We make building-block toys in the 8 mm pin-and-beam system. We need a motorized building-block dragonfly for older children and adults who build it bare-handed, then keep it on a shelf with its wings beating. It must work by hand at first and by motor later, from the base, so that fingers stay clear of the wings. The eyes light up, and legs and tail can be posed. The motor and battery units will also be sold with other kits.

It must share our system's interfaces: pitch 8.0 mm, round hole 4.9, cross axle 4.8 with 1.85 arms, stud 4.8 x 1.7, bar 3.2, plate 3.2 and brick 9.6 high, and the 16 x 16 mm four-contact 9 V plug. Many pieces for these are already tooled.

We run moulding, decorating, packing and a toolroom. Our usual suppliers cover electronics, motors, springs, pressings, die casting, textiles, rubber, film cutting, plating and print.

| Need | Target or limit |
|---|---|
| Volume | 50,000 kits a year |
| Length, span, height, in any pose or beat | 410 x 380 x 320 mm |
| Base | 170 x 120 mm |
| Mass with motor and cells | 700 g |
| Wing swing and rate | 34 degrees, 1 to 2 beats a second |
| Hand drive | at most 10 N of finger force; withstands 0.12 N m |
| Motor unit | 9 V, 4.4 W, 390 rpm free, 0.06 N m rated |
| Household cells | 5 h of beating a set |
| Push-together force | 60 N a joint |
| Use | indoors, dry, no lubrication by the owner |
| Safety | EN 71 and EN 62115; any button cell needs a tool; a held wing breaks nothing |
| Factory cost | 45 dollars, complete |

**Design reasoning**

**What the wings ask for**

I allow 10 g for a wing, with its centre 85 mm from the hinge: 0.098 N x 85 = 8 N mm. That is little to lift. The hard case is a child holding a wing while the motor runs. At a stall of 0.18 N m, geared down nine times, the camshaft would see 1.6 N m. The drive therefore needs a weak link that resets itself.

**Getting the beat up the column**

| Choice | Option | Result |
|---|---|---|
| Wing drive | Motor in the chest | Needs 24 mm between side beams that stand 8 mm apart, and a lead up the column |
| | Crank and connecting rods | One beat a turn: 390/3 gives 2.2 beats a second, 390/9 gives 0.7; both miss |
| | **Two-lobed cams and push rods** | 390/9 x 2/60 = 1.4 beats a second |
| Cells | In the base | The free bay ahead of the camshaft is 32 mm long; the box is 33 mm wide, and its doors must open |
| | **Box beside the model** | One lead; the base stays 154 x 104 mm |
| Tail | Cantilever | About 6 mm of droop at the tip |
| | **Rod from the base** | Carries the first segment |

Gears of 8 and 24 teeth at module 1 mesh at 16 mm, two pitches, so they fit our hole grid. An 8:24 and a 16:24 pair would suit a crank, but the second needs 20 mm centres, off the grid.

The droop comes from 50 g on 31 mm of free acetal axle, some 110 mm behind the axle's middle: 54 x 31 / (2800 x 18.6) = 0.032 rad, over about 200 mm. Creep would add to it.

**Cams, rods and wing levers**

The motor lies on the 8 mm floor with its 24 mm side upright, so the input shaft is at 20 mm. The lay shaft follows at 36 and the camshaft at 52.

Each cam is two egg plates, nose to heel. A shoe of 3.7 mm radius rises from 10.1 to 15.6 mm above the shaft, twice a turn. The egg plate also serves as a plate and a tail link, so the cost aim decides for it over a special cam.

The rod lifts a yoke, and 32 mm links raise 12 mm root levers from 1.0 to 34.8 degrees. The front and rear cams stand 90 degrees apart, so one pair of wings rises as the other falls. The wings come down by their own weight. The drive only pushes, and a lifted wing simply takes its shoe off the cams. The price is that a stiff hinge leaves a wing up; a hinge hole that sticks must be eased.

A guide on the column holds each rod. Its lower eye is 1 mm above the tappet's highest place on the cam, so the cam can't drag the shoe aside.

**Torque, and where it slips**

- Each rod carries about 2 N. The steepest cam slope is 6.2 mm per radian: 12 N mm, or some 25 with friction.
- The clutch slips at about 70 N mm, which is 70/6.2 = 11 N on a rod at that slope. Near the cam's top it is more, so a wing must be held there too in the test. Without it, a stalled motor would push with 260 N.
- The motor needs about 5 N mm of its 60. It is this large for the other kits.
- Axles run dry in round holes, 4.8 in 4.9. At 120 N mm the crank's axle sees 120 x 1.85 / 16.4 = 14 MPa in shear, against about 37 at acetal's yield, but without the notch of its sharp inner corners. Its gear teeth carry 120/12 = 10 N.

The camshaft's clutch sits after both drives, so it doesn't protect a hand wheel that is held while the motor runs. With the motor engaged, the crank would also have to turn it backwards. The crank gear therefore has a slipping clutch of its own, made of the same two pieces. A bush beside it keeps hub and cup together when the hand wheel is off. Here PA6 meshes with PA6, but at only 25/12 = 2 N. The booklet must still tell the builder to use one drive at a time, and to take the hand wheel off before fitting the motor.

**Joints for bare hands**

Unslit sockets are 0.05 mm tight, but long ones grip only on short lands. The tall column beam shares four long pins, a short one and a pivot tip with the column's core. Its holes for the last two are slots, 5.3 mm long for a 4.95 mm pin. That leaves ±0.175 mm for moulding spread.

**Pieces and processes**

| Family | Material | Process, and what it asks |
|---|---|---|
| Beams, frames, bricks, shells | ABS | Injection moulding; draft, coring between holes, side cores for crossing holes |
| Pins, axles, leg clips | Acetal | Injection moulding; parted through the slit where there is one, as it must spring |
| Gears | Acetal and PA6 | Injection moulding; gated on hub or rim, clear of the teeth |
| Tappets, planet carriers | PA6 | Injection moulding; unlike plastics rub together |
| Rails, eyes, light case | PC | Injection moulding; clear |
| Light tubes; hoses | TPE; PP | Injection moulding |
| Wing membranes | PET, 0.4 mm | Die cut; 1.8 g each, against 3.4 g for 1 mm ABS |
| Cell contacts; springs | Steel DC01; spring steel | Stamped; coiled; both nickel plated |

At 50,000 kits, moulds pay for themselves, and beams and pins are shared with other kits. One clutch gear and hub serve both crank and camshaft, and one rod guide fits both faces of the column.

**Power and light**

A bought 130-size motor turns at 6200 rpm. Two planetary stages of 4:1 bring that to 388. A thermistor on its can is meant to cut off a stall.

Six AA cells give 9 V. At an expected 0.15 A, 2 Ah lasts 13 h; a 9 V block of 0.5 Ah would last 3. The reversing switch's centre position is the stop.

The head has its own coin cell, switch and two LEDs, so no wire climbs the column. Two captive screws close it, so its cell takes a tool to reach. The motor's flat lead ends in the 16 x 16 plug.

**Building and service**

1. Pin the floor frames together, then add rim, rails, pipes, motor mounts and console.
2. Build the column with rods, cams and gears, then thorax, wings, tail, head and legs.
3. Lower the dragonfly onto four pegs and the tail rod.
4. Try it by hand. Then take the hand wheel off, swing the mounts out, slide the motor onto the input shaft and push in two stop pins. Pulling them frees it.

**Check against the brief**

| Target | Verdict |
|---|---|
| Length 410 | Met: 366 mm, 404 with the front legs stretched ahead |
| Span 380 | Met: 345 mm, wings level |
| Height 320 | Met: 272 mm in the beat, about 284 with a wing lifted to its stop |
| Base | Met: 154 x 104 mm |
| Mass 700 g | To be tested: estimated 625 g. A steel ballast plate of 150 x 100 x 1.5 mm would add 177 g, so there is none |
| Swing, rate | Met nominally, to the nearest degree: 33.8 degrees, 1.4 a second |
| Finger force | Running: met by calculation, 25/14 = 1.8 N. Slip: 70/14 = 5 N nominal; the clutch's spread may reach 120 N mm, to be tested. The handle stands 14 mm out, which makes that 120/14 = 8.6 N; at 8 mm it would be 15 N |
| 0.12 N m | Not shown: the axle's inner corners must be rounded, its sockets' edges eased to clear them, and the drive tried at this torque; with the motor in, it sees 120/9 = 13 N mm of its 60 |
| Motor unit | Speed and 9 x 0.49 = 4.4 W met nominally; torque to be tested. The thermistor holds 0.75 A cold and 0.75 x 0.65 = 0.49 A on a can at 60 °C, with no margin over full load; one of 0.5 A would hold 0.33 A there. It trips at 1.5 A cold, above the 1.3 A of a stall, and at 0.98 A on the warm can, above the 0.87 A of a stall at 6 V. So it may trip late, or on weak cells not at all. A thermal switch on the can must replace it, and be tested at stall from cold, on fresh and on weak cells, and warm at full load |
| 5 h | To be tested: 13 h expected |
| 60 N joints | Not shown. With full grips, lay and bevel gears, hand wheel, yokes, hip clips and long rail sleeves would need 64 to 80 N. Theirs are at least 28% shorter: 80 x 0.72 = 58 N, too close for an estimate; any joint above 60 N needs a shorter land. Both push and hold must be tested, the hold above all at the rear hip clips, which keep only 1 mm of grip |
| Dry indoor use | Wear to be tested |
| Safety | To be tested. By calculation a held wing or hand wheel slips a clutch, the handle at 8.6 N or less. At its lowest the handle passes 7 mm above a pipe, where it can catch a finger with that force, so the pipe must move. If the hand wheel is left on with the motor in, the handle also passes 2.5 mm from the motor's front lug, and can pinch a finger there; the wheel must be made to keep the motor out. The gears ahead of the camshaft's clutch lie open, and a stalled motor presses there with 180 x 3/4 = 135 N: they need a guard |
| Cost | Not costed; shared tools and double-use pieces serve it, but the 45 dollars must be worked out before release |
| Interfaces | Met as drawn: all sizes are the system's |
| Posing | Joints drawn; their hold is to be tested |

Two more weak spots remain. Paired pins in the base's round holes will go in tight in some kits, until one hole of each pair is a slot. And a safe stand on the shelf is missed: without ballast, about 1 N sideways at the wing hinges tips the model, 3.7 N x 52 / 180. Removable adhesive pads must hold the base to its shelf. The push that they must bear has to be set, and their size worked out and tried on the floor frames, whose bars are only 8 mm wide and full of holes.

**The dragonfly can still tip over on its shelf**

The pads aren't in the model that follows, nor are the guard, the thermal switch and the other changes named above. All of them hold up its release.

design.py (build123d, millimetres) builds the pieces and their assembly, and ends with product, the parts list, where each made piece names the folder of its shop programs. Its other words: bodies: what moves as one, the first standing still; joins: how the copies of a body hold; joints: a tree, each at 0 in the pose drawn; stops: copies that meet at the end of a range; loops: pins that close a linkage; couples: gears, screws, belts and cables; followers: pushed along until they touch; cables: drawn only; order: each copy with the way it comes from, and how far; show: about six seconds of the product at work; beside: lies by the product; yearly: how many are made in a year; spec: the ratings, loads, sizes and flows of such a product; drives: what moves each axis. Part 1 of 4:

FILE: design.py
"""Motorized building-block dragonfly: a kit in the 8 mm pin-and-beam system, with its 9 V motor and battery box."""

import math
from collections import defaultdict
from functools import cache

from build123d import *


X, Y, Z = Vector(1, 0, 0), Vector(0, 1, 0), Vector(0, 0, 1)
SIDES = (-1, 1)  # near (left) and far (right)
UP = (Align.CENTER, Align.CENTER, Align.MIN)

# The 8 mm pin-and-beam standard
PITCH = 8
PLAY = 0.1  # off each face, so that neighbours never bind
THICK = WIDE = PITCH - 2 * PLAY
THIN = PITCH / 2 - 2 * PLAY
HOLE, RECESS, RECESS_DEEP = 4.9, 6.1, 0.95
SLOT_STRETCH = 0.4  # a slotted pin hole is so much longer than it is wide
AXLE, ARM = 4.8, 1.85  # the standard cross axle; it runs in the round hole
PIN = 4.7  # a smooth pin, and the tip of every pin
GRIP = 0.05  # interference of pins, axles, bars and studs
RELIEF, SEAT_MOUTH = 0.05, 2
SEAT_SHORT = 5  # a socket up to this long grips all the way
SEAT_LAND, JOINER_LAND, PIVOT_LAND = 2.8, 0.5, 5  # longer sockets and the pivots grip only so far
EASY_LEAD, EASY_LAND, EASY_MOUTH = 0.75, 1.9, 3.6  # the stiffest sockets grip about 30 % shorter, to go together under 60 N
PIN_LAND, PIN_LAND_PITCH, PIN_RAMP = 1, 5, 0.2  # a long pin holds its middle beam square on two lands
AXLE_NOSE = 0.6  # the chamfer on an axle's end
COLLAR, COLLAR_HIGH, BARB, SLIT, SLIT_DEEP = 5.9, 0.8, 5.5, 1.4, 6.5
PEG_SLIT = 2.4  # of a solid pin
PIN_BORE = 3.2
STUD, STUD_HIGH, PLATE, BRICK, ROOF = 4.8, 1.7, 3.2, 9.6, 1.2
BRICK_HOLE = 5.6  # above the brick's underside
BAR, BALL = 3.2, 5.9
BARREL = 7.4
WALL = 1.4
DRAFT = 0.7
LEAN = math.tan(math.radians(DRAFT))

# Base
FLOOR_Z, RAIL_Z = 4, 12
RIM_X, RIM_Y, RIM_R = 72, 48, 40  # centre line of the rim
RIM_TEETH = 32
PIPE_Y, PIPE_R = 24, 12
CONSOLE_X = -44
MOUNT_X = 56  # the stop pins that lock the motor's rear lugs
ROD_FOOT = 24

# Column and gearing
COLUMN_X, POST_X = -24, 0
INPUT_Z, LAY_Z, CAM_Z = 20, 36, 52
CRANK_Y, CRANK_THROW = 24, 14
MODULE, BACKLASH = 1, 0.2
PINION_TEETH, GEAR_TEETH, GEAR_FACE = 8, 24, 3.2  # twice 8 : 24 from the motor
FIRST_MESH_X, SECOND_MESH_X = -6, -10
CLUTCH_R, CLUTCH_WIDE, CLUTCH_ARM, CLUTCH_CATCH, CLUTCH_RAMP, CLUTCH_NOTCHES = 7, 2.7, 1.5, 0.4, 30, 12  # slips at about 0.07 N m
EGG_R, EGG_NOSE_R, EGG_NOSE, EGG_AXLE = 7.1, 3.9, 12, 4  # as a cam it turns about its third hole
CAM_ANGLE = {"front": 32, "rear": 122}  # from upright; one pair of wings rises as the other falls
SHOE_R, TAPPET_SEAT, TAPPET_HIGH = 3.7, 6.5, 11.5  # from the middle of the shoe
GUIDE_Z, GUIDE_LONG, GUIDE_PEGS = 108, 7 * PITCH - 2 * PLAY, (-3 * PITCH, 2 * PITCH)  # the pegs from its middle
GUIDE_EYE, GUIDE_TROUGH = 3, 5.6
YOKE_Y, YOKE_ABOVE_SHOE, OVERRUN = 12, 90.4, 0.6  # a wing lifted to its stop stays 25 degrees short of dead centre
YOKE_HOLES, PUSH_ROD = (4, 12), 11 * PITCH - 2 * PLAY

# Thorax, head and wings
KEEL_Z, WAIST_Z, SPINE_Z = 140, 156, 172
CHEST_X, RUMP_X = -56, 0
HINGE_Y, HINGE_Z, LEVER, LINK = 16, 180, 12, 32
LEVER_X = {"front": -44, "rear": -12}
SPAR_X = {"front": -52, "rear": -12}
SPAR_ROOT, WING_TIP = 20, 138
BALL_PINS = ((40, 8), (76, 16), (132, 8))  # along the spar, and behind it
FILM = 0.4
MEMBRANE = ((138, -4.5), (148, 0), (142.5, 10), (131, 16), (112, 22.5), (90, 26.5), (72, 28), (54, 26), (34, 20), (22, 13), (24, -4.5))
EYE_X, EYE_Z, EYE_R, EYE_SKIRT, EYE_FACET = -106.5, 148, 16, 4, 19
NAPE_X, BROW_X = -96, -112
TUBE_Y, TUBE_X, TUBE_Z, TUBE_OFFSET = 14, -40, 148, 3.5
SIDE_PIPES_X, SIDE_PIPE, SIDE_PIPE_LEAN = (-36, -28), 16.5, 29
HOOP_TOP, HOOP_FOOT, HOOP_BULGE, HOOP_D = (0, 164), (-8, 140), 8, 4.4

# The light in the head: an LED for each eye on a CR1220 cell. Its y is up from the studs, its z runs toward the lid.
LIGHT_LONG, LIGHT_X, LIGHT_HIGH, LIGHT_WALL, LIGHT_FLOOR = 22, -3.1, 25.4, 1.1, 3.1
LIGHT_BOARD_LONG, LIGHT_BOARD_HIGH, LIGHT_BOARD_THICK, LIGHT_BOARD_Z = 19.4, 20.4, 0.6, 0.55
LIGHT_SWITCH_X, LIGHT_SWITCH_Y, LIGHT_SWITCH, LIGHT_THROW, LIGHT_KNOB = 3, 19.5, (7, 1.6, 3), 1.5, 1.2
LIGHT_STEM, LIGHT_GUIDE = (3.6, 2.8, 15), (10.6, 1.4, 1.6)
LIGHT_SCREWS, INSERT_D, INSERT_LONG = ((4.2, 5.7), (4.2, 17.3)), 2.6, 3  # a child can't reach the cell without a tool
LIGHT_THREAD, LIGHT_SCREW, LIGHT_HEAD, LIGHT_NECK, LIGHT_NECK_LONG = 1.6, 5, 3, 1.1, 3.4
LIGHT_PILOT, LIGHT_LAND = 1.25, 1.5  # the lid's tapped holes
COIN_X, LED_AT = -6, (2.9, 12.8)  # the LEDs stand back to back beside the cell, in line with the holes behind the eyes

# Tail
TAIL_X, TAIL_Z, SEGMENT = 60, 160, 40
WAIST_X, MOUNT_FLOOR, MOUNT_MOUTH, KNUCKLE_LONG, FORK_NECK = 10, 8.5, 17.9, 10.8, 11.3  # the backbone axle bottoms in the mount and fills the fork's neck
TAIL_RISE = (0, 2.5, 2.5, 0.5, -2)  # of the four segments and the tip
HOSE_D, HOSE_ROOT, HOSE_RIB, HOSE_RISE, HOSE_DROP = 7, 5.4, 2.5, 5, 10.5
LONG_HOSE, SHORT_HOSE, SPIGOT = 60, 40, 6

# Legs: the hip's place, the thigh's length, and the headings of thigh, shin, foot and claws (0 is aft, -90 is down)
SHIN, FOOT, KNUCKLE_R, CLIP_WIDE, HIP_WIDE, CLIP_MOUTH = 32, 20, 2.8, 4, 5.8, 2.8
LEG_TUBE, BAR_SEAT, FOOT_SHANK, CLAW_Y, CLAW_THICK = 5.4, 7, 11.5, 5, 2.4
LEGS = {
    "left front": (-64, -28, 40, (-96, -157, -147, -78)),
    "right front": (-64, 28, 40, (-86, -158, -144, -88)),
    "left middle": (-48, -32, 40, (-74, -137, -126, -72)),
    "right middle": (-48, 32, 40, (-74, -145, -140, -80)),
    "left rear": (-16, -28, 44, (-35, -128, -119, -67)),
    "right rear": (-16, 28, 44, (-48, -152, -100, -84)),
}

# Motor: a 130-size can motor and two planetary stages, 16 : 1
MOTOR_AT, MOTOR_HEADING = (74, -70), 26
MOTOR_WIDE, MOTOR_HIGH, MOTOR_CORNER = 24, 32, 6
NOSE_LONG, LUG_X, CASE_END = 21, 52, 47.9
FINE_MODULE, SUN_TEETH, PLANET_TEETH, RING_TEETH, PLANETS = 0.5, 12, 12, 36, 3
ORBIT = FINE_MODULE * (SUN_TEETH + PLANET_TEETH) / 2
STAGE_X, STAGE_WIDE, RING_D, PLANET_PIN = (16.7, 11.7), 3, 21.4, 2
CAN_X, CAN_LONG, CAN_D, CAN_FLAT, CAN_BOSS, SHAFT = 21.6, 25, 20, 15, 10, 2
OUTPUT_D, CARRIER_D, LATCH_X = 7, 16, 30
LEAD_Z, LEAD_D, LEAD_SLOT = 11.1, 1.7, (5.2, 3.4)
VENT_X, VENT_Z, VENT = 24.5, 3.2, (1.2, 2.8)
THERMISTOR_D, THERMISTOR_THICK, THERMISTOR_LEG, THERMISTOR_PITCH, THERMISTOR_LEG_Z = 7.4, 3, 6, 2.5, 1.7
BLADE_PITCH, BLADE, POCKET_WIDE, TONGUE = 2.6, (5, 1, 2), 11, 3  # the four contacts of the 9 V block system

# Battery box for six AA cells
BOX_AT, BOX_HEADING = (30, -203), 8
BOX_LONG, BOX_WIDE, BOX_HIGH, BOX_R, BOX_WALL, BOX_LEAN = 64, 32, 56, 5, 1.5, 0.01
BOX_BEAM_X, BOX_BEAM_Z = 40, 28
DOOR_LONG, DOOR_HIGH, DOOR_THICK, DOOR_FOOT, DOOR_CURL = 52, 47.5, 1.05, 6, 2.6
CELL_D, CELL_LONG, CELL_PITCH, CELL_Z = 14.3, 50.3, 15.4, 8.4  # IEC R6 (AA): 49.2 to 50.5 long
BAY_X, BAY_Y, BAY_TOP, BAY_WALL, BAY_FLOOR_X, BAY_WINDOW = 27.6, 13.7, 47.7, 1.2, 30.9, 7.6  # the carrier, over its outside
STRIP, STRIP_WIDE, STRIP_PEG, STRIP_PEG_OFF, STRIP_EDGE = 0.5, 8.6, 1.6, 5.1, 1.8  # the contact plates
STRIP_BUTTON, STRIP_BUTTON_HIGH, STRIP_TAG, STRIP_TAG_WIDE, STRIP_TAG_HOLE = 2.6, 1.5, 9.3, 3.2, 1.2
RIB_OFF, RIB_LEAN = 2.7, 0.009
SPRING_WIRE, SPRING_D, SPRING_COILS, SPRING_FREE = 0.5, 7, 2, 8  # 4.1 N on the shortest cell, 5.6 N on the longest; pressed solid, it takes no set
BOARD_LONG, BOARD_WIDE, BOARD_THICK, BOARD_Z = 44, 25, 1, 49.2
SOCKET_X, SLIDER_X, SLIDER_THROW, LAMP_AT = -14, 10, 3, (-2, 8)
BOARD_SCREWS, BOARD_WIRES = ((SOCKET_X, -10.4), (SOCKET_X, 10.4), (18, 9)), ((-8, -10.5), (-8, 10.5))
CASE_SCREW_Z, CASE_SCREW_SEAT, CASE_PAD_X, PILOT, SMALL_SCREW, SMALL_PILOT = 50.4, 30.1, 28.9, 1.7, 1.7, 1.35
SWITCH_HIGH = 3


# ---------------------------------------------------------------- Features that the pieces share


def frame(at, axis=Z, along=None):
    """A place: the piece's z lies along axis, its x along along."""
    along = along or (Y if abs(axis.X) > 0.9 else X)
    return Location(Plane(origin=at, x_dir=along, z_dir=axis))


def polar(r, angle):
    return r * math.cos(math.radians(angle)), r * math.sin(math.radians(angle))


def outline(points, plane=Plane.XY):
    with BuildSketch(plane) as sketch:
        with BuildLine():
            Polyline(*points, close=True)
        make_face()
    return sketch.sketch


def drafted(thick, sketch=None):
    """Extrudes to both sides of the parting line, with draft."""
    extrude(sketch, amount=thick / 2, both=True, taper=DRAFT)


def turned(*profile):
    """A round feature about z, from its (radius, z) profile."""
    with BuildPart() as part:
        revolve(outline(profile, Plane.XZ), Axis.Z)
    return part.part


def barrel(d, z0, z1, edge=0.4):
    r = d / 2
    return turned((0, z0), (r - edge, z0), (r, z0 + edge), (r, z1 - edge), (r - edge, z1), (0, z1))


def put_on(feature, *places, mode=Mode.ADD):
    with Locations(*places or [(0, 0, 0)]):
        add(feature, mode=mode)


def cut_out(feature, *places):
    put_on(feature, *places, mode=Mode.SUBTRACT)


def tapered_box(long, wide, z0, z1, grow):
    """A block whose sides lean out by grow for each mm from z0 to z1."""
    with BuildPart() as part:
        for z in (z0, z1):
            with BuildSketch(Plane.XY.offset(z)):
                Rectangle(long + 2 * grow * abs(z - z0), wide + 2 * grow * abs(z - z0))
        loft(ruled=True)
    return part.part


@cache
def window(long, wide, thick):
    """An opening that widens to both sides of the parting line."""
    with BuildPart() as part:
        for way in SIDES:
            add(tapered_box(long, wide, 0, way * (thick / 2 + 1), LEAN))
    return part.part


@cache
def cross():
    with BuildSketch() as sketch:
        Rectangle(AXLE + 1, ARM)
        Rectangle(ARM, AXLE + 1)
        Circle(AXLE / 2, mode=Mode.INTERSECT)
    return sketch.sketch


@cache
def four_lands(d):
    """The socket for a bar or stud of d: four lands of 30 degrees grip, and the rest is clear."""
    with BuildSketch() as sketch:
        for angle in (-45, 45):
            Rectangle(d + 1, d / 2, rotation=angle)
        Circle(d / 2 + RELIEF, mode=Mode.INTERSECT)
        Circle((d - GRIP) / 2)
    return sketch.sketch


@cache
def cross_socket(d=AXLE - GRIP):
    """Its ends grip the tips of an axle's arms; the flanks are clear, and only carry the torque."""
    with BuildSketch() as sketch:
        for angle in (0, 90):
            Rectangle(AXLE + 1, ARM + RELIEF, rotation=angle)
        Circle(d / 2, mode=Mode.INTERSECT)
    return sketch.sketch


@cache
def pin_hole(thick=THICK):
    """The round hole, with a recess at each end for a pin's collar or barb."""
    r, mouth, face, seat = HOLE / 2, RECESS / 2, thick / 2 + PLAY, thick / 2 - RECESS_DEEP
    return turned((0, -face), (mouth + 0.02, -face), (mouth - 0.02, -seat), (r, -seat), (r, seat), (mouth - 0.02, seat), (mouth + 0.02, face), (0, face))


@cache
def pin_slot(thick=THICK):
    """A pin hole drawn out along x, recesses and all. Its flanks grip the pin and catch its barb."""
    with BuildPart() as part:
        with BuildSketch():
            SlotCenterToCenter(SLOT_STRETCH, HOLE)
        extrude(amount=thick / 2, both=True)
        for way in SIDES:
            with BuildSketch(frame(way * Z * (thick / 2 - RECESS_DEEP), way * Z)):
                SlotCenterToCenter(SLOT_STRETCH, RECESS - 0.04)
            extrude(amount=RECESS_DEEP + PLAY, taper=-2)
    return part.part


@cache
def cross_seat(deep, lead=0.25, through=False, grip=SEAT_LAND):
    """A cross hole from z = 0 down, or half of one that runs through, with a lead-in. A long one grips on a land at its floor, and clears the axle's tips above it."""
    long, land = (2 * deep, grip / 2) if through else (deep, grip + AXLE_NOSE)
    with BuildPart() as part:
        extrude(cross_socket(), amount=-deep)
        if long > SEAT_SHORT:
            extrude(cross_socket(AXLE + RELIEF), amount=land - deep)
        add(turned((0, 0.3), (2.75, 0.3), (2.55, -lead), (0, -lead)))
    return part.part


@cache
def deep_cross_seat(deep, land=SEAT_LAND):
    """A cross hole from z = 0 down that grips at its floor, and is drafted above."""
    with BuildPart() as part:
        with BuildSketch(Plane.XY.offset(land - deep)) as section:
            add(cross_socket())
        extrude(amount=-land)
        extrude(section.sketch, amount=deep - land, taper=-DRAFT)
        add(turned((0, 0.3), (2.85, 0.3), (2.65, -0.25), (0, -0.25)))
    return part.part


@cache
def cross_hole(thick=THICK, lead=0.25, grip=SEAT_LAND):
    with BuildPart() as part:
        put_on(cross_seat(thick / 2, lead, through=True, grip=grip), *[frame(way * Z * thick / 2, way * Z) for way in SIDES])
    return part.part


@cache
def round_seat(d, deep, sleeve=False, clear=SEAT_MOUTH):
    """A socket from z = 0 down that grips a bar of d, with a lead-in; a deep one, or the end of a sleeve, is clear at its mouth."""
    r, mouth = d / 2, clear if sleeve or deep > SEAT_SHORT else 0.2
    with BuildPart() as part:
        extrude(four_lands(d), amount=-deep)
        add(turned((0, 0.3), (r + 0.25, 0.3), (r + 0.25, 0), (r + 2 * RELIEF, -0.15), (r + 1.5 * RELIEF, -mouth), (r - GRIP, -mouth - 0.1), (0, -mouth - 0.1)))
    return part.part


@cache
def axle_end(long):
    with BuildPart() as part:
        extrude(cross(), amount=long)
        add(turned((0, 0), (AXLE, 0), (AXLE, long - 3), (AXLE / 2 - AXLE_NOSE, long), (0, long)), mode=Mode.INTERSECT)
    return part.part


def pin_neck(d, z0, z1):
    """Profile of a stretch of a friction pin that clears the hole."""
    clear = (HOLE - RELIEF) / 2
    return [(d / 2, z0), (clear, z0 + PIN_RAMP), (clear, z1 - PIN_RAMP), (d / 2, z1)]


def barbed(long, d, start=COLLAR_HIGH):
    """Profile of a pin from its collar out to its barb, which has a ramp to go in and a steeper one to pull out. Where a long friction pin is unslit, it clears the hole but for two lands."""
    catch, second, root = long - RECESS_DEEP, start + PIN_LAND_PITCH, long - SLIT_DEEP
    necks = pin_neck(d, start + PIN_LAND, second) + pin_neck(d, second + PIN_LAND, root) if d > HOLE and root > second + PIN_LAND else []
    return [(COLLAR / 2, start), (d / 2, start), *necks, (d / 2, catch - PLAY), (BARB / 2, catch + 0.15), (BARB / 2, catch + 0.25), (PIN / 2, long - 0.15)]


@cache
def barb_flanks():
    with BuildPart() as part:
        with BuildSketch():
            Circle(PITCH / 2)
            SlotOverall(BARB + PLAY, HOLE + PLAY, mode=Mode.SUBTRACT)
        extrude(amount=1.3, both=True)
    return part.part


def slit(at, deep=SLIT_DEEP):
    """Splits a pin's tip, and trims the barb to an oval, so that each half passes the hole when it bends in by 0.3."""
    cut_out(barb_flanks(), (0, 0, at))
    with Locations((0, 0, at)):
        Box(SLIT, PITCH, 2 * deep, mode=Mode.SUBTRACT)


@cache
def peg(long=PITCH):
    """A split friction pin that is moulded onto a piece. Its slit runs along y, and is wide and round at its root: each half strains 1.6 % to pass the hole."""
    with BuildPart() as part:
        add(turned((0, -0.6), (COLLAR / 2, -0.6), *barbed(long, HOLE + GRIP), (0, long - 0.15)))
        cut_out(barb_flanks(), (0, 0, long))
        with BuildSketch(Plane.XZ):
            with Locations((0, long + PLAY)):
                SlotOverall(2 * long, PEG_SLIT, rotation=90)
        extrude(amount=PITCH / 2, both=True, mode=Mode.SUBTRACT)
    return part.part


@cache
def stub():
    """A hollow friction pin without a barb, for pieces that leave the mould along it."""
    r = (HOLE + GRIP) / 2
    return turned((0, -0.3), (r, -0.3), (r, 2.4), (r - 0.1, 6.6), (r - 0.3, 7), (1.45, 7), (1.3, 0.6), (0, 0.6))


@cache
def stud():
    return turned((0, -0.2), (STUD / 2, -0.2), (STUD / 2, STUD_HIGH - 0.2), (STUD / 2 - 0.2, STUD_HIGH), (0, STUD_HIGH))


@cache
def stud_seat():
    with BuildPart() as part:
        extrude(four_lands(STUD), amount=PLATE - ROOF, both=True)
    return part.part


@cache
def dimples(thick):
    """The coring between two holes of a beam."""
    with BuildPart() as part:
        for way in SIDES:
            for face in SIDES:
                extrude(outline([(-0.95, 2.95 * way), (0.95, 2.95 * way), (0, 1.4 * way)], Plane.XY.offset(face * thick / 2)), amount=-face * RECESS_DEEP, dir=Z, taper=2)
    return part.part


def path_outline(*corners):
    with BuildSketch() as sketch:
        for a, b in zip(corners, corners[1:]):
            a, b = Vector(a) * PITCH, Vector(b) * PITCH
            with Locations((a + b) / 2):
                SlotCenterToCenter((b - a).length, WIDE, rotation=math.degrees(math.atan2((b - a).Y, (b - a).X)))
    return sketch.sketch


def path_holes(*corners):
    """The holes along a beam's corners, counted in pitches."""
    holes = [corners[0]]
    for a, b in zip(corners, corners[1:]):
        count = max(abs(b[0] - a[0]), abs(b[1] - a[1]))
        holes += [(a[0] + (b[0] - a[0]) * k // count, a[1] + (b[1] - a[1]) * k // count) for k in range(1, count + 1)]
    return holes


def drill(holes, thick=THICK, crosses=(), skip=(), slots=()):
    """Pin holes at these grid points, with coring between neighbours."""
    plain = [h for h in dict.fromkeys(holes) if h not in skip]
    if rounds := [Vector(h) * PITCH for h in plain if h not in (*crosses, *slots)]:
        cut_out(pin_hole(thick), *rounds)
    if slots:
        cut_out(pin_slot(thick), *[Vector(h) * PITCH for h in slots])
    if crosses:
        cut_out(cross_hole(thick, thick / 8), *[Vector(h) * PITCH for h in crosses])
    between = [frame((Vector(a) + Vector(b)) * PITCH / 2, Z, Vector(b) - Vector(a)) for a, b in zip(holes, holes[1:]) if a in plain and b in plain]
    if between:
        cut_out(dimples(thick), *between)


def teeth_outline(teeth, module, thinner, addendum=1.0, dedendum=1.25):
    """Involute teeth of 20 degrees, one of them centred on x."""
    pressure, pitch_r = math.radians(20), module * teeth / 2
    base, tip, root = pitch_r * math.cos(pressure), pitch_r + module * addendum, pitch_r - module * dedendum
    at_pitch = (module * math.pi / 2 - thinner) / (2 * pitch_r)

    def half(r):
        roll = math.acos(min(base / r, 1))
        return math.degrees(at_pitch + math.tan(pressure) - pressure - math.tan(roll) + roll)

    start, step = max(base, root), 360 / teeth
    radii = (start, (start + tip) / 2, tip)
    with BuildSketch() as sketch:
        with BuildLine():
            for k in range(teeth):
                for way in SIDES:
                    ThreePointArc(*[polar(r, k * step + way * half(r)) for r in radii])
                    if root < base:
                        Line(polar(root, k * step + way * half(base)), polar(base, k * step + way * half(base)))
                ThreePointArc(*[polar(tip, k * step + way * half(tip)) for way in (-1, 0, 1)])
                ThreePointArc(polar(root, k * step + half(start)), polar(root, (k + 0.5) * step), polar(root, (k + 1) * step - half(start)))
        make_face()
    return sketch.sketch


def egg_outline(heel, heel_r, nose, nose_r):
    """Two circles on x, joined by their tangents."""
    angle = math.degrees(math.acos((heel_r - nose_r) / (nose - heel)))
    a, b = (Vector(x, 0) + Vector(polar(r, angle)) for x, r in ((heel, heel_r), (nose, nose_r)))
    with BuildSketch() as sketch:
        with BuildLine():
            ThreePointArc(a, (heel - heel_r, 0), (a.X, -a.Y))
            ThreePointArc(b, (nose + nose_r, 0), (b.X, -b.Y))
            Line(a, b)
            Line((a.X, -a.Y), (b.X, -b.Y))
        make_face()
    return sketch.sketch


def rod_along(path, d):
    with BuildPart() as part:
        with BuildSketch(Plane(origin=path @ 0, z_dir=path % 0, x_dir=Z)):
            Circle(d / 2)
        sweep(path=path)
    return part.part


# ---------------------------------------------------------------- Beams and connectors


def beam(count, thick=THICK, crosses=(), across=(), slots=()):
    """A straight beam along x. The holes listed in across run along y."""
    with BuildPart() as part:
        drafted(thick, path_outline((0, 0), (count - 1, 0)))
        drill(path_holes((0, 0), (count - 1, 0)), thick, [(k, 0) for k in crosses], [(k, 0) for k in across], [(k, 0) for k in slots])
        if across:
            cut_out(pin_hole(), *[frame((k * PITCH, 0, 0), Y) for k in across])
    return part.part


def bent_beam(*corners, crosses=()):
    with BuildPart() as part:
        drafted(THICK, path_outline(*corners))
        drill(path_holes(*corners), crosses=crosses)
    return part.part


def make_beam_3():
    return beam(3)


def make_beam_4():
    return beam(4)


def make_beam_5():
    return beam(5)


def make_beam_6():
    return beam(6)


def make_beam_11():
    return beam(11)


def make_beam_15():
    """Two long pins locate it on the column core. Slots on both sides of its middle take the third pin and the red pivot's tip, either end up."""
    return beam(15, slots=(6, 8))


def make_thin_beam():
    return beam(2, THIN, crosses=(0, 1))


def make_wing_link():
    return beam(LINK // PITCH + 1, THIN)


CORE_ACROSS, POST_ACROSS, RIM_ACROSS = (1, 3, 5, 7, 9, 10, 14, 15), range(1, 7, 2), (1, 5)


def make_column_core():
    return beam(17, across=CORE_ACROSS)


def make_bearing_post():
    return beam(7, across=POST_ACROSS)


def make_rim_beam():
    return beam(7, across=RIM_ACROSS)


def make_large_angle_beam():
    return bent_beam((4, 0), (0, 0), (0, 3))


def make_small_angle_beam():
    return bent_beam((2, 0), (0, 0), (0, 1))


def make_column_bracket():
    """Ties column and bearing post together, and stands in the floor frame on two pins."""
    with BuildPart() as part:
        add(bent_beam((0, 1), (0, 0), (3, 0), (3, 4), crosses=[(3, 2)]))
        for x in (0, POST_X - COLUMN_X):
            put_on(barrel(COLLAR, 3, PITCH / 2 - 2 * PLAY, 0.05), frame((x, 0, 0), -Y))
            put_on(peg(), frame((x, -PITCH / 2, 0), -Y, X))
        cut_out(pin_hole(), (0, 0, 0), (POST_X - COLUMN_X, 0, 0))
    return part.part


def elbow_body(long):
    """A beam from x = 0 to long, round about y at its start and about z at its end."""
    with BuildPart() as part:
        with BuildSketch():
            with Locations((long, 0)):
                Circle(WIDE / 2)
            with Locations((long / 2 - 2.5, 0)):
                Rectangle(long + 5, WIDE)
        drafted(THICK)
        with BuildSketch(Plane.XZ):
            with Locations((long, 0)):
                SlotCenterToCenter(2 * long, THICK)
        extrude(amount=PITCH, both=True, mode=Mode.INTERSECT)
    return part.part


def cross_block(across, holes):
    """Holes along y (across: "cross" or "round" each), followed by pin holes along z."""
    count = len(across) + holes
    with BuildPart() as part:
        add(elbow_body((count - 1) * PITCH))
        for k, kind in enumerate(across):
            cut_out(cross_hole(WIDE) if kind == "cross" else pin_hole(), frame((k * PITCH, 0, 0), Y))
        drill([(k, 0) for k in range(len(across), count)])
    return part.part


def make_cross_block():
    return cross_block(["cross"], 1)


def make_short_bearing_block():
    return cross_block(["round"], 1)


def make_bearing_block():
    return cross_block(["round"], 2)


def make_wing_rib():
    return cross_block(["cross", "cross"], 1)


def make_ring_pin():
    with BuildPart() as part:
        with BuildSketch():
            Circle(WIDE / 2)
            with Locations((1.95, 0)):
                Rectangle(3.9, WIDE)
        drafted(THICK)
        put_on(peg(), frame((PITCH / 2, 0, 0), X, Y))
        cut_out(pin_hole())
    return part.part


# ---------------------------------------------------------------- Pins, axles and bushes


def pin(front, back, d):
    """A hollow pin with its collar at z = 0 and a slit, barbed tip at each end."""
    waist = (front - back) / 2
    with BuildPart() as part:
        add(turned((PIN_BORE / 2 - 0.15, waist), (PIN_BORE / 2, 0.15 - back), *[(r, -z) for r, z in barbed(back, d)[::-1]], *barbed(front, d), (PIN_BORE / 2, front - 0.15)))
        slit(front)
        slit(-back)
    return part.part


def make_friction_pin():
    return pin(PITCH, PITCH, HOLE + GRIP)


def make_long_pin():
    return pin(2 * PITCH, PITCH, HOLE + GRIP)


def headed_pin(head, long, d):
    """A hollow pin with its head under z = head, and a slit, barbed tip."""
    end = head - COLLAR_HIGH
    with BuildPart() as part:
        add(turned((PIN_BORE / 2 - 0.15, (end + long) / 2), (PIN_BORE / 2, end), (COLLAR / 2, end), *barbed(long, d, head), (PIN_BORE / 2, long - 0.15)))
        slit(long)
    return part.part


def make_smooth_pin():
    """Its head lies in a thin beam, which turns on it; its barb clicks into a full one."""
    return headed_pin(RECESS_DEEP - PITCH / 2, PITCH, PIN)


def make_stop_pin():
    """Pulled back by its head, it frees the motor."""
    with BuildPart() as part:
        add(turned((0, -1), (2, -1), (2.15, -THICK), (3.6, -THICK), (3.6, -6.6), (3.1, -6.2), (3.1, -1.6), (3.6, -1.2), (3.6, -PLAY), (COLLAR / 2, -PLAY),
                   *barbed(2 * PITCH, HOLE + GRIP), (PIN_BORE / 2, 2 * PITCH - 0.15), (PIN_BORE / 2 - 0.2, 0.5), (0, 0.5)))
        slit(2 * PITCH)
    return part.part


def axle_pin(long):
    """A friction pin below z = 0 and a cross axle above."""
    with BuildPart() as part:
        add(turned((0, 0), (COLLAR / 2, 0), *[(r, -z) for r, z in barbed(PITCH, HOLE + GRIP)], (PIN_BORE / 2, 0.15 - PITCH), (PIN_BORE / 2 - 0.1, -1.4), (0, -1.4)))
        slit(-PITCH, SLIT_DEEP - 0.3)
        add(axle_end(long - PLAY))
    return part.part


def make_short_axle_pin():
    return axle_pin(PITCH / 2)


def make_axle_pin():
    return axle_pin(PITCH)


def make_long_axle_pin():
    return axle_pin(1.5 * PITCH)


def friction_pivot(count):
    """A cross axle with a round middle that is tight in a pin hole as far as it is slit."""
    with BuildPart() as part:
        add(barrel(HOLE - RELIEF, -THICK / 2, THICK / 2, 0.2))
        add(barrel(HOLE + GRIP, -PIVOT_LAND / 2, PIVOT_LAND / 2, 0.1))
        Box(SLIT, PITCH, PIVOT_LAND, mode=Mode.SUBTRACT)
        put_on(axle_end(count * PITCH / 2 - PLAY - 3.5), *[frame(way * Z * 3.5, way * Z) for way in SIDES])
    return part.part


def make_short_pivot():
    return friction_pivot(2)


def make_tail_pivot():
    return friction_pivot(3)


def make_tail_pin():
    return headed_pin(-PITCH, PITCH + PLAY + RECESS_DEEP, HOLE + GRIP)


def make_ball_pin():
    """Clamps a wing membrane under its flange at z = 0."""
    reach, centre = PITCH + FILM - PLAY, 4.1
    with BuildPart() as part:
        add(turned((0, 0.15 - reach), *[(r, -z) for r, z in barbed(reach, HOLE + GRIP)[:1:-1]], ((HOLE + GRIP) / 2, 0), (3.2, 0), (3.2, 0.8), (2, 1), (2, 3), (0, 3)))
        slit(-reach)
        with Locations((0, 0, centre)):
            Sphere(BALL / 2)
        cut_out(turned((0, -reach), (1.2, -reach), (0.95, centre + 1), (0, centre + 1)))
    return part.part


def axle(count):
    with BuildPart() as part:
        put_on(axle_end(count * PITCH / 2 - PLAY), *[frame((0, 0, 0), way * Z) for way in SIDES])
    return part.part


def make_axle_2():
    return axle(2)


def make_hinge_axle():
    """A short axle with a flat stop, which lies in the recess of a wing lever, clear of the link."""
    with BuildPart() as part:
        Cylinder(COLLAR / 2, COLLAR_HIGH, align=UP)
        add(axle_end(2 * PITCH - 2 * PLAY))
    return part.part


def make_axle_3():
    return axle(3)


def make_axle_5():
    return axle(5)


def make_axle_6():
    return axle(6)


def make_axle_10():
    return axle(10)


def make_axle_11():
    return axle(11)


def make_axle_16():
    return axle(16)


def bush(long):
    half = long / 2
    with BuildPart() as part:
        add(turned((0, -half), (3.6, -half), (3.6, 1 - half), (3.45, 1.4 - half), (3.45, half - 1.4), (3.6, half - 1), (3.6, half), (0, half)))
        cut_out(cross_hole(long))
    return part.part


def make_bush():
    return bush(THICK)


def make_half_bush():
    return bush(THIN)


def joiner(count):
    half, r = count * PITCH / 2 - PLAY, BARREL / 2
    end = r - half * LEAN
    with BuildPart() as part:
        add(turned((0, -half), (end - 0.3, -half), (end, 0.3 - half), (r, 0), (end, half - 0.3), (end - 0.3, half), (0, half)))
        cut_out(deep_cross_seat(half, JOINER_LAND), *[frame(way * Z * half, way * Z) for way in SIDES])
    return part.part


def make_short_joiner():
    return joiner(1)


def make_joiner():
    return joiner(2)


def make_gold_cap():
    with BuildPart() as part:
        add(turned((0, 0), (3.9, 0), (3.8, 4.6), (3.4, 5), (0, 5)))
        cut_out(cross_seat(3.9), frame((0, 0, 0), -Z))
    return part.part


# ---------------------------------------------------------------- Gears and cams


def toothed_disc(hub_r):
    """Stub teeth, which clear the root of an 8-tooth pinion."""
    with BuildPart() as part:
        extrude(teeth_outline(GEAR_TEETH, MODULE, BACKLASH / 2, 0.7), amount=GEAR_FACE / 2, both=True)
        Cylinder(hub_r, THIN)
    return part.part


def make_gear_8():
    with BuildPart() as part:
        extrude(teeth_outline(PINION_TEETH, MODULE, BACKLASH / 2, dedendum=0.95), amount=THIN / 2, both=True)
        cut_out(cross_hole(THIN))
    return part.part


def make_plain_gear():
    """The 24-tooth gear of the lay shaft."""
    with BuildPart() as part:
        add(toothed_disc(BARREL / 2))
        with BuildSketch(*[Plane.XY.offset(way * GEAR_FACE / 2) for way in SIDES]):
            Circle(9)
            Circle(BARREL / 2, mode=Mode.SUBTRACT)
        extrude(amount=0.7, both=True, mode=Mode.SUBTRACT)
        with PolarLocations(6.3, 4, 45):
            Cylinder(2.2, THIN, mode=Mode.SUBTRACT)
        cut_out(cross_hole(THIN, EASY_LEAD))
    return part.part


def clutch_tooth(r):
    """A blunt tooth on x that stands CLUTCH_CATCH beyond r."""
    tip, half = r + CLUTCH_CATCH, 0.15 + 0.8 / math.tan(math.radians(CLUTCH_RAMP))
    return outline([(tip - 0.8, -half), (tip, -0.15), (tip, 0.15), (tip - 0.8, half)])


def make_clutch_gear():
    """A notched cup that runs free on camshaft or crank axle, and is coupled to it by the clutch hub; its collar reaches to the bearing behind it."""
    with BuildPart() as part:
        add(toothed_disc(CLUTCH_R + 2))
        put_on(turned((0, 0), (3.2, 0), (3.15, (THIN + PITCH) / 2), (0, (THIN + PITCH) / 2)), frame((0, 0, 0), -Z))
        with BuildSketch(Plane.XY.offset(THIN / 2)):
            Circle(CLUTCH_R)
            with PolarLocations(0, CLUTCH_NOTCHES):
                add(clutch_tooth(CLUTCH_R))
        extrude(amount=-CLUTCH_WIDE - PLAY, mode=Mode.SUBTRACT)
        Cylinder(HOLE / 2, 2 * PITCH, mode=Mode.SUBTRACT)
    return part.part


def make_clutch_hub():
    """Two opposed spring arms, so that it slips alike both ways: neither motor nor crank can force a wing that is held down, nor the motor a held hand wheel."""
    rim = CLUTCH_R - 2 * PLAY
    with BuildPart() as part:
        with BuildSketch():
            Circle(rim)
            Circle(rim - CLUTCH_ARM, mode=Mode.SUBTRACT)
            with PolarLocations(0, 2, 90):
                add(clutch_tooth(CLUTCH_R + GRIP / 2))
            with Locations((-1.6, 0)):
                Rectangle(PITCH, 2 * PITCH, align=(Align.MAX, Align.CENTER), mode=Mode.SUBTRACT)
            Circle(BARREL / 2)
            Rectangle(rim - CLUTCH_ARM / 2, 2.4, align=(Align.MIN, Align.CENTER))
        extrude(amount=CLUTCH_WIDE / 2, both=True)
        cut_out(cross_hole(CLUTCH_WIDE))
    return part.part


def make_bevel_gear():
    """The double-bevel gear of 20 teeth on the flanks and the console."""
    half = THICK / 2
    with BuildPart() as part:
        extrude(teeth_outline(20, MODULE, BACKLASH, 0.9, 1.4), amount=half, both=True)
        add(turned((0, -half), (9, -half), (11.2, -1.2), (11.2, 1.2), (9, half), (0, half)), mode=Mode.INTERSECT)
        with BuildPart(mode=Mode.PRIVATE) as pockets:
            add(turned((3.5, 0.8), (7, 0.8), (7.1, half + 1), (3.4, half + 1)))
            for angle in (0, 90):
                cut_out(tapered_box(20, 1.3, 0, half + 2, -LEAN), Rot(0, 0, angle))
        cut_out(pockets.part, *[frame((0, 0, 0), way * Z) for way in SIDES])
        cut_out(cross_hole(grip=EASY_LAND))
    return part.part


def make_egg_plate():
    """The system's cam; it serves as a plate too."""
    with BuildPart() as part:
        extrude(egg_outline(0, EGG_R, EGG_NOSE, EGG_NOSE_R), amount=THIN / 2, both=True)
        with BuildSketch(*[Plane.XY.offset(way * THIN / 2) for way in SIDES]):
            add(egg_outline(0, EGG_R - 1.1, EGG_NOSE, EGG_NOSE_R - 1.1))
            with Locations((EGG_NOSE / 2 - 2, 0)):
                SlotCenterToCenter(EGG_NOSE + 4, 6.2, mode=Mode.SUBTRACT)
        extrude(amount=0.8, both=True, mode=Mode.SUBTRACT)
        with BuildSketch():
            with Locations(*[(x, 0) for x in (-EGG_AXLE, 0, EGG_AXLE, EGG_NOSE)]):
                add(cross_socket())
        extrude(amount=THIN, both=True, mode=Mode.SUBTRACT)
    return part.part


def make_tappet():
    """Its round shoe rides on a pair of egg cams under the wings' weight, and the push rod bottoms in its socket."""
    with BuildPart() as part:
        with BuildSketch(Plane.YZ):
            Circle(SHOE_R)
        extrude(amount=THICK / 2 - PLAY, both=True)
        add(turned((0, 0), (2.8, 0), (3.6, SHOE_R + 1), (3.6, TAPPET_HIGH - 0.3), (3.3, TAPPET_HIGH), (0, TAPPET_HIGH)))
        Cylinder(2.2, PITCH, rotation=(0, 90, 0), mode=Mode.SUBTRACT)
        cut_out(cross_seat(TAPPET_HIGH - TAPPET_SEAT), (0, 0, TAPPET_HIGH))
    return part.part


def make_rod_guide():
    """A trough with an eye at each end. It holds a push rod close above its cams, and its eyes are too short to cock; turned over, it fits the column's other face."""
    half, r, bore = GUIDE_LONG / 2, GUIDE_TROUGH / 2, HOLE / 2
    with BuildPart() as part:
        with BuildSketch(Plane.XZ):
            with Locations((WIDE / 2, 0)):
                Rectangle(2 * PITCH, GUIDE_LONG, align=(Align.MAX, Align.CENTER))
        drafted(2 * PITCH)
        with BuildSketch():
            with Locations((PITCH / 2, 0)):
                SlotCenterToCenter(PITCH, WIDE)
        extrude(amount=GUIDE_LONG, both=True, mode=Mode.INTERSECT)
        with BuildPart(mode=Mode.PRIVATE) as trough:  # open to the far side
            with BuildSketch():
                add(outline([(-PITCH, 0), (r, 0), (r + PITCH * LEAN, PITCH), (-PITCH, PITCH)]))
                Circle(r)
            extrude(amount=half, both=True)
            put_on(tapered_box(3 * PITCH, GUIDE_LONG - 2 * GUIDE_EYE, -PITCH / 2, PITCH, LEAN), frame((0, 0, 0), Y), mode=Mode.INTERSECT)
        cut_out(trough.part)
        cut_out(turned((0, half - PITCH), (bore, half - PITCH), (bore, half - 0.3), (bore + 0.3, half), (0, half)), *[frame((0, 0, 0), way * Z) for way in SIDES])
        put_on(peg(), *[frame((PITCH / 2, 0, z), X, Z) for z in GUIDE_PEGS])
    return part.part


def shoe_z(angle):
    """The height of a tappet's shoe on two egg cams that lie nose to heel: a lift of 5.5, twice a turn."""
    along, across = (abs(part) for part in polar(1, angle))
    lobes = ((EGG_AXLE, EGG_R + SHOE_R), (EGG_NOSE - EGG_AXLE, EGG_NOSE_R + SHOE_R))
    return CAM_Z + max(throw * along + math.sqrt(r**2 - (throw * across) ** 2) for throw, r in lobes if throw * across < r)


def make_yoke():
    """Stands on a push rod, which bottoms in either of its two sockets, and carries a wing link at each end. Its hub stops a lifted wing against the spine."""
    seat = TAPPET_SEAT + PUSH_ROD - YOKE_ABOVE_SHOE
    top = SPINE_Z - BRICK_HOLE - OVERRUN - shoe_z(0) - YOKE_ABOVE_SHOE
    with BuildPart() as part:
        with BuildSketch():
            Rectangle(THICK, 2 * YOKE_Y + 10)
        drafted(WIDE)
        with BuildSketch(Plane.YZ):
            SlotCenterToCenter(2 * YOKE_Y, WIDE)
        extrude(amount=PITCH, both=True, mode=Mode.INTERSECT)
        with BuildSketch() as hub:
            with Locations((sum(YOKE_HOLES) / 2, 0)):
                SlotCenterToCenter(YOKE_HOLES[1] - YOKE_HOLES[0], WIDE)
        for high in (top, seat - THICK):
            extrude(hub.sketch, amount=high, taper=DRAFT)
        cut_out(deep_cross_seat(THICK, EASY_LAND), *[frame((x, 0, seat - THICK), -Z) for x in YOKE_HOLES])
        cut_out(turned((0, seat + ROOF + 0.3), (2.2, seat + ROOF + 0.3), (2.3, top), (0, top)), *[(x, 0, 0) for x in YOKE_HOLES])
        cut_out(window(2.2, 5.6, WIDE), (-1.4, 0, 0))
        cut_out(window(4.6, 3, WIDE), *[(0, way * 6.2, 0) for way in SIDES])
        cut_out(pin_hole(), *[frame((0, way * YOKE_Y, 0), X) for way in SIDES])
    return part.part


def make_hand_wheel():
    with BuildPart() as part:
        add(barrel(2 * CRANK_THROW + PITCH + 0.4, -THIN / 2, THIN / 2, 0.2))
        with BuildSketch(*[Plane.XY.offset(way * THIN / 2) for way in SIDES]):
            Circle(9)
            Circle(BARREL / 2, mode=Mode.SUBTRACT)
        extrude(amount=(THIN - WALL) / 2, both=True, mode=Mode.SUBTRACT)
        cut_out(pin_hole(THIN), *[polar(CRANK_THROW, 36 * k) for k in range(10)])
        cut_out(cross_hole(THIN, EASY_LEAD))
    return part.part


def make_crank_handle():
    half = THICK / 2
    with BuildPart() as part:
        add(turned((0, -half), (6.6, -half), (7, 0.4 - half), (7.15, 8), (5.8, 8), (5.6, WALL - half), (3.9, WALL - half), (3.8, half), (0, half)))
        cut_out(pin_hole())
    return part.part


# ---------------------------------------------------------------- Plates and bricks


def hollow_underside(long, wide):
    """The room under a plate, with the tubes or pins that grip the studs below."""
    seat = (STUD - GRIP) / 2
    Box((long - 1) * PITCH + 2 * seat, (wide - 1) * PITCH + 2 * seat, 2 * (PLATE - ROOF), mode=Mode.SUBTRACT)
    if long == 1:
        return
    with GridLocations(PITCH, PITCH, long - 1, max(wide - 1, 1)):
        if wide == 1:
            Cylinder(PITCH / 2 - seat, PLATE - ROOF, align=UP)
        else:
            Cylinder(PITCH / math.sqrt(2) - seat, PLATE - ROOF, align=UP)
            Cylinder(seat, PLATE - ROOF, align=UP, mode=Mode.SUBTRACT)


def plate(long, wide, studs=True):
    with BuildPart() as part:
        Box(long * PITCH - 2 * PLAY, wide * PITCH - 2 * PLAY, PLATE, align=UP)
        chamfer(part.edges().group_by(Axis.Z)[-1], 0.3)
        hollow_underside(long, wide)
        if studs:
            with Locations((0, 0, PLATE)), GridLocations(PITCH, PITCH, long, wide):
                add(stud())
    return part.part


def make_plate_1x1():
    return plate(1, 1)


def make_plate_2x1():
    return plate(2, 1)


def make_plate_3x1():
    return plate(3, 1)


def make_plate_2x2():
    return plate(2, 2)


def make_plate_2x4():
    return plate(2, 4)


def make_plate_3x3():
    return plate(3, 3)


def make_tile_2x2():
    return plate(2, 2, studs=False)


def make_tile_3x3():
    return plate(3, 3, studs=False)


def make_peg_plate():
    with BuildPart() as part:
        Box(2 * PITCH - 2 * PLAY, 4 * PITCH - 2 * PLAY, PLATE, align=UP)
        chamfer(part.edges().group_by(Axis.Z)[-1], 0.3)
        Box(2 * PITCH - 3, 4 * PITCH - 3, 2 * (PLATE - ROOF), mode=Mode.SUBTRACT)
        with Locations((0, 0, PLATE)), GridLocations(PITCH, PITCH, 2, 4):
            add(stud())
        for way in SIDES:
            with Locations((-PITCH / 2, way * PITCH, 0)):
                Cone(3.2, 3.3, PLATE - ROOF, align=UP)
            put_on(stub(), frame((-PITCH / 2, way * PITCH, 0), -Z))
    return part.part


@cache
def seat_under_hole():
    """A stud's seat whose floor follows the hole above it, at an even wall."""
    with BuildPart() as part:
        with BuildSketch(Plane.XY.offset(-BRICK_HOLE)):
            add(four_lands(STUD))
        extrude(amount=BRICK_HOLE - HOLE / 2)
        Cylinder(BRICK_HOLE - PLATE + ROOF, PITCH, rotation=(90, 0, 0), mode=Mode.SUBTRACT)
    return part.part

def brick_body(count, short=0.0):
    """A brick one stud wide; its first hole is the origin."""
    with BuildPart() as part:
        put_on(tapered_box(count * PITCH - 2 * PLAY - short, THICK, -BRICK_HOLE, BRICK - BRICK_HOLE, -LEAN), (((count - 1) * PITCH + short) / 2, 0, 0))
        cut_out(seat_under_hole(), *[(k * PITCH, 0, 0) for k in range(bool(short), count)])
        put_on(stud(), *[(k * PITCH, 0, BRICK - BRICK_HOLE) for k in range(bool(short), count)])
        for k in range(1, count):  # coring between the holes
            cut_out(tapered_box(1.2, 4.6, -BRICK_HOLE, BRICK - BRICK_HOLE - ROOF, -LEAN), ((k - 0.5) * PITCH, 0, 0))
    return part.part


def pin_brick(count):
    with BuildPart() as part:
        add(brick_body(count))
        cut_out(pin_hole(), *[frame((k * PITCH, 0, 0), Y) for k in range(count)])
    return part.part


def make_pin_brick_1():
    return pin_brick(1)


def make_pin_brick_3():
    return pin_brick(3)


def make_pin_brick_8():
    return pin_brick(8)


# ---------------------------------------------------------------- Base


def floor_frame(long, wide, bars, along_x, along_y):
    """A flat frame, long by wide holes; along_x and along_y are the holes that lie on their sides."""
    a, b = (long - 1) // 2, (wide - 1) // 2
    with BuildPart() as part:
        with BuildSketch():
            RectangleRounded(2 * a * PITCH + WIDE, 2 * b * PITCH + WIDE, WIDE / 2)
        drafted(THICK)
        for left, right in zip((-a, *bars), (*bars, a)):
            cut_out(window((right - left) * PITCH - WIDE, 2 * b * PITCH - WIDE, THICK), ((left + right) * PITCH / 2, 0, 0))
        drill(path_holes((-a, -b), (a, -b), (a, b), (-a, b), (-a, -b)), skip=along_x + along_y)
        for x in bars:
            drill(path_holes((x, 1 - b), (x, b - 1)))
        for holes, axis in ((along_x, X), (along_y, Y)):
            for hole in holes:
                at = Vector(hole) * PITCH
                inward = axis * -math.copysign(1, at.dot(axis))
                cut_out(pin_hole(), frame(at, axis))
                cut_out(window(2 * RECESS_DEEP + 0.1, RECESS + 0.2, THICK), frame(at + inward * THICK / 2, Z, axis))  # room for the pin's barb
    return part.part


MAIN_ALONG_X, MAIN_ALONG_Y = [(x, y) for x in (-3, 3) for y in SIDES], [(x, y) for x in (-2, 2) for y in (-5, 5)]
END_ALONG_X = [(-1, -1), (-1, 1), (1, -2), (1, 2)]


def make_main_frame():
    return floor_frame(7, 11, [0], MAIN_ALONG_X, MAIN_ALONG_Y)


def make_end_frame():
    return floor_frame(3, 7, [], END_ALONG_X, [])


def make_rim_quarter():
    """A curved beam about the origin, toothed on its inside."""
    outer, inner, end, step = RIM_R + THICK / 2, RIM_R - THICK / 2, -THICK / 2, 90 / RIM_TEETH
    with BuildPart() as part:
        with BuildSketch():
            with BuildLine():
                Polyline((inner, 0), (inner, end), (outer, end), (outer, 0))
                Polyline((0, inner), (end, inner), (end, outer), (0, outer))
                for r in (inner, outer):
                    CenterArc((0, 0), r, 0, 90)
            make_face()
        drafted(THICK)
        with BuildPart(mode=Mode.PRIVATE) as tooth:
            extrude(outline([(inner + 0.3, -0.6), (inner + 0.3, 0.6), (inner - 1.2, 0.3), (inner - 1.2, -0.3)]), amount=2.9, both=True)
        put_on(tooth.part, *[Rot(0, 0, (k + 0.5) * step) for k in range(1, RIM_TEETH - 1)])
        cut_out(pin_hole(), *[polar(RIM_R, 90 * k / 8) for k in range(9)])
    return part.part


def make_rim_key():
    """Fills the gap between two rim quarters, and shows its badge plate outside."""
    with BuildPart() as part:
        drafted(THICK, outline([(-3.9, -3.8), (12.1, -3.8), (12.1, 3.8), (-3.9, 3.8)]))
        with Locations((12.6, 0, 0)):
            add(tapered_box(1.2, 2 * PITCH, 0, THICK / 2, -LEAN))
        put_on(peg(), frame((-PITCH / 2, 0, 0), -X, Y))
        drill([(0, 0), (1, 0)])
    return part.part


def make_rail():
    r = RIM_R - PITCH / 2
    with BuildLine() as line:
        Line((r, 1 - PITCH), (r, 0))
        CenterArc((0, 0), r, 0, 90)
        Line((0, r), (PLAY - PITCH, r))
    with BuildPart() as part:
        add(rod_along(line.wire(), AXLE))
    return part.part


def rail_sleeve(count, feet, top_hole=False):
    """A tube along x for rails and axles, on pins that stand in the rim."""
    half = count * PITCH / 2 - PLAY
    with BuildPart() as part:
        put_on(barrel(BARREL, -half, half), frame((0, 0, 0), X))
        for x in feet:
            put_on(barrel(6.2, -PITCH / 2 + PLAY, -1, 0.1), (x, 0, 0))
            put_on(peg(), frame((x, 0, -PITCH / 2), -Z, X))
        if top_hole:
            add(barrel(THICK + 0.1, -THICK / 2, THICK / 2, 0.05))
            cut_out(pin_hole())
        cut_out(round_seat(AXLE, 7.2 if top_hole else half, sleeve=True, clear=EASY_MOUTH if count > 1 else SEAT_MOUTH), *[frame((way * half, 0, 0), way * X) for way in SIDES])
    return part.part


def make_short_sleeve():
    return rail_sleeve(1, [0])


def make_side_sleeve():
    return rail_sleeve(2, [-PITCH / 2, PITCH / 2])


def make_front_sleeve():
    return rail_sleeve(3, [-PITCH, 0, PITCH])


def make_rear_sleeve():
    return rail_sleeve(3, [-PITCH, PITCH], top_hole=True)


def make_pipe_bend():
    """A quarter bend about the origin, with a pin at one end and an axle at the other, cored from its inside."""
    with BuildLine() as line:
        CenterArc((0, 0), PIPE_R, -44.5, 89)
    with BuildPart() as part:
        add(rod_along(line.wire(), BARREL))
        put_on(peg(), frame(polar(PIPE_R, -45), Vector(polar(1, -135)), Vector(polar(1, -45))))
        put_on(axle_end(PITCH), frame(Vector(polar(PIPE_R, 45)) - Vector(polar(0.5, 135)), Vector(polar(1, 135)), Z))
        with BuildPart(mode=Mode.PRIVATE) as groove:
            put_on(tapered_box(11, 3, 0, 14, LEAN), frame((PIPE_R + 2, 0, 0), -X, Y))
            Cylinder(PIPE_R + 1.2, PITCH, mode=Mode.INTERSECT)
        cut_out(groove.part)
    return part.part


def make_pipe_tee():
    with BuildPart() as part:
        put_on(barrel(BARREL, PLAY - PIPE_R, PIPE_R - PLAY), frame((0, 0, 0), X))
        put_on(barrel(BARREL - 0.2, 0, PIPE_R - PLAY), frame((0, 0, 0), Y))
        cut_out(cross_seat(THICK), *[frame(way * (PIPE_R - PLAY), way) for way in (X, -X, Y)])
        cut_out(turned((0, -4), (2.2, -4), (2.1, 1.8), (0, 1.8)))
    return part.part


def make_console_lever():
    with BuildPart() as part:
        put_on(turned((0, PLAY), (3.6, PLAY), (3.5, 1.4), (1.9, 1.8), (1.7, 4.4), (1.2, 5), (0, 5)), frame((0, 0, 0), X))
        put_on(peg(), frame((0, 0, 0), -X, Z))
        with Locations((3, 0, 0)):
            Cone(1.35, 0.8, 13, align=UP)
        with Locations((3, 0, 13)):
            Sphere(1.3)
    return part.part


def make_rod_foot():
    high = ROD_FOOT - RAIL_Z + PITCH / 2
    with BuildPart() as part:
        add(barrel(BARREL, PLAY, high))
        put_on(peg(), frame((0, 0, 0), -Z, X))
        cut_out(cross_seat(PITCH), (0, 0, high))
        cut_out(window(3, 4.6, PITCH), frame((0, 0, 4.2), Y, X))
    return part.part


def make_rod_head():
    """Its two studs carry the first tail segment, and its spigot the long hose."""
    top = TAIL_Z - BRICK_HOLE - ROD_FOOT - 15 * PITCH
    hose_z = KEEL_Z + (RIM_X - RUMP_X) * math.tan(math.radians(HOSE_RISE)) - ROD_FOOT - 15 * PITCH
    back = -Vector(math.cos(math.radians(HOSE_RISE)), 0, math.sin(math.radians(HOSE_RISE)))
    with BuildPart() as part:
        add(barrel(BARREL, -1.5, top - 1))
        with Locations((0, 0, top - 1.2)):
            Box(2 * PITCH - 2 * PLAY, 5.8, 2.4)
        put_on(stud(), *[(way * PITCH / 2, 0, top) for way in SIDES])
        put_on(barrel(BAR, 2.6, 11), frame((0, 0, hose_z), back, Y))
        cut_out(cross_seat(PITCH + 1.5), frame((0, 0, -1.5), -Z))
    return part.part


# ---------------------------------------------------------------- Thorax


SADDLE_LONG = LEVER_X["rear"] - LEVER_X["front"] - PITCH - 2 * PLAY
SADDLE_MIDDLE = (LEVER_X["rear"] + LEVER_X["front"]) / 2 - COLUMN_X


def make_wing_saddle():
    """Stands between two root levers, whose hinge axles bottom in its ends. Its lowest hole is the origin, and y is up."""
    hinge, shelf, left, right = HINGE_Z - KEEL_Z - PITCH, SPINE_Z - KEEL_Z - PITCH, SADDLE_MIDDLE - SADDLE_LONG / 2, SADDLE_MIDDLE + SADDLE_LONG / 2
    with BuildPart() as part:
        with BuildSketch():
            add(path_outline((0, 0), (0, 3)))
            add(outline([(left, shelf - 3), (right, shelf - 3), (right, hinge + 5), (left, hinge + 5)]))
        drafted(THICK)
        with BuildSketch(Plane.YZ):
            with Locations((hinge - 25, 0)):
                SlotCenterToCenter(50, THICK)
        extrude(amount=30, both=True, mode=Mode.INTERSECT)
        drill(path_holes((0, 0), (0, 2)))
        cut_out(cross_seat(THICK), *[frame((x, hinge, 0), way * X) for way, x in zip(SIDES, (left, right))])
        cut_out(turned((0, 0), (1.2, 0), (1.3, SADDLE_LONG / 2 - THICK + PLAY), (0, SADDLE_LONG / 2 - THICK + PLAY)), *[frame((SADDLE_MIDDLE, hinge, 0), way * X) for way in SIDES])
        cut_out(round_seat(BAR, 3), *[frame((x - COLUMN_X, shelf, way * THICK / 2), way * Z) for x in SIDE_PIPES_X for way in SIDES])
        cut_out(window(6, 5, THICK), (2.6, shelf + 1.4, 0))
        cut_out(window(2.2, 6, THICK), (sum(SIDE_PIPES_X) / 2 - COLUMN_X, shelf + 1.4, 0))
    return part.part


BACK_EDGE = ((-25.6, -15.6), (-19, -15.6), (-18.5, -7.4), (-5, 0), (11.9, 0))


def make_back_shell():
    """The curved cover of the chest; it sits on the spine's first two studs."""
    def hull(inset, lower):
        with BuildPart() as body:
            with BuildSketch(Plane.XZ):
                with BuildLine():
                    crown = ThreePointArc((11.8 - inset, 6.4 - inset), (-8 + inset / 3, 3 - inset), (-25 + inset, -5 - inset * 0.6))
                    Polyline(crown @ 1, *lower, crown @ 0)
                make_face()
            extrude(amount=2 * PITCH, both=True)
            add(tapered_box(80, 3 * PITCH - 2 * PLAY - 2 * inset, -17, 8, -LEAN), mode=Mode.INTERSECT)
        return body.part

    with BuildPart() as part:
        add(hull(0, BACK_EDGE))
        cut_out(hull(WALL, [(-25.6 + WALL, -16.5), (12.1 - WALL, -16.5)]))
        for x, high in ((0, 4.4), (PITCH, 5.2)):
            put_on(turned((0, 0), (3.3, 0), (3.4, high), (0, high)), (x, 0, 0))
            cut_out(stud_seat(), (x, 0, 0))
            cut_out(turned((0, 0), (2.3, 0), (2.2, high - 1), (0, high - 1)), (x, 0, 0))
    return part.part


def make_gold_wheel():
    with BuildPart() as part:
        Torus(6.7, 1.2)
        with PolarLocations(4.3, 3, 90):
            Box(4.6, 2.2, 1.4)
        add(turned((0, -5.9), (3, -5.9), (3.1, 0), (2.8, 0.9), (1.7, 0.9), (1.55, -4.6), (0, -4.6)))
        put_on(stub(), frame((0, 0, -6), -Z))
    return part.part


def make_gold_disc():
    with BuildPart() as part:
        add(turned((0, 3.2), (7, 3.2), (7.5, 2.7), (7.5, PLAY), (6.2, PLAY), (6.2, 2), (0, 2)))
        with Locations((PITCH / 2, 0, PLAY)):
            Cylinder(3, 2, align=UP)
        put_on(stub(), frame((PITCH / 2, 0, 0), -Z))
    return part.part


def make_side_pipe():
    half = THIN / 2
    with BuildPart() as part:
        put_on(barrel(BAR, 0, SIDE_PIPE), frame((0, 0, 0), X))
        with BuildPart(mode=Mode.PRIVATE) as knob:
            Cylinder(3.4, THIN)
            fillet(knob.edges().filter_by(GeomType.CIRCLE), 1.7)
        put_on(knob.part, (0, 0, 0), (SIDE_PIPE, 0, 0))
        add(barrel(BAR, -half - 3, 0, 0.3))
    return part.part


HOOP_SPAN = math.dist(HOOP_TOP, HOOP_FOOT)
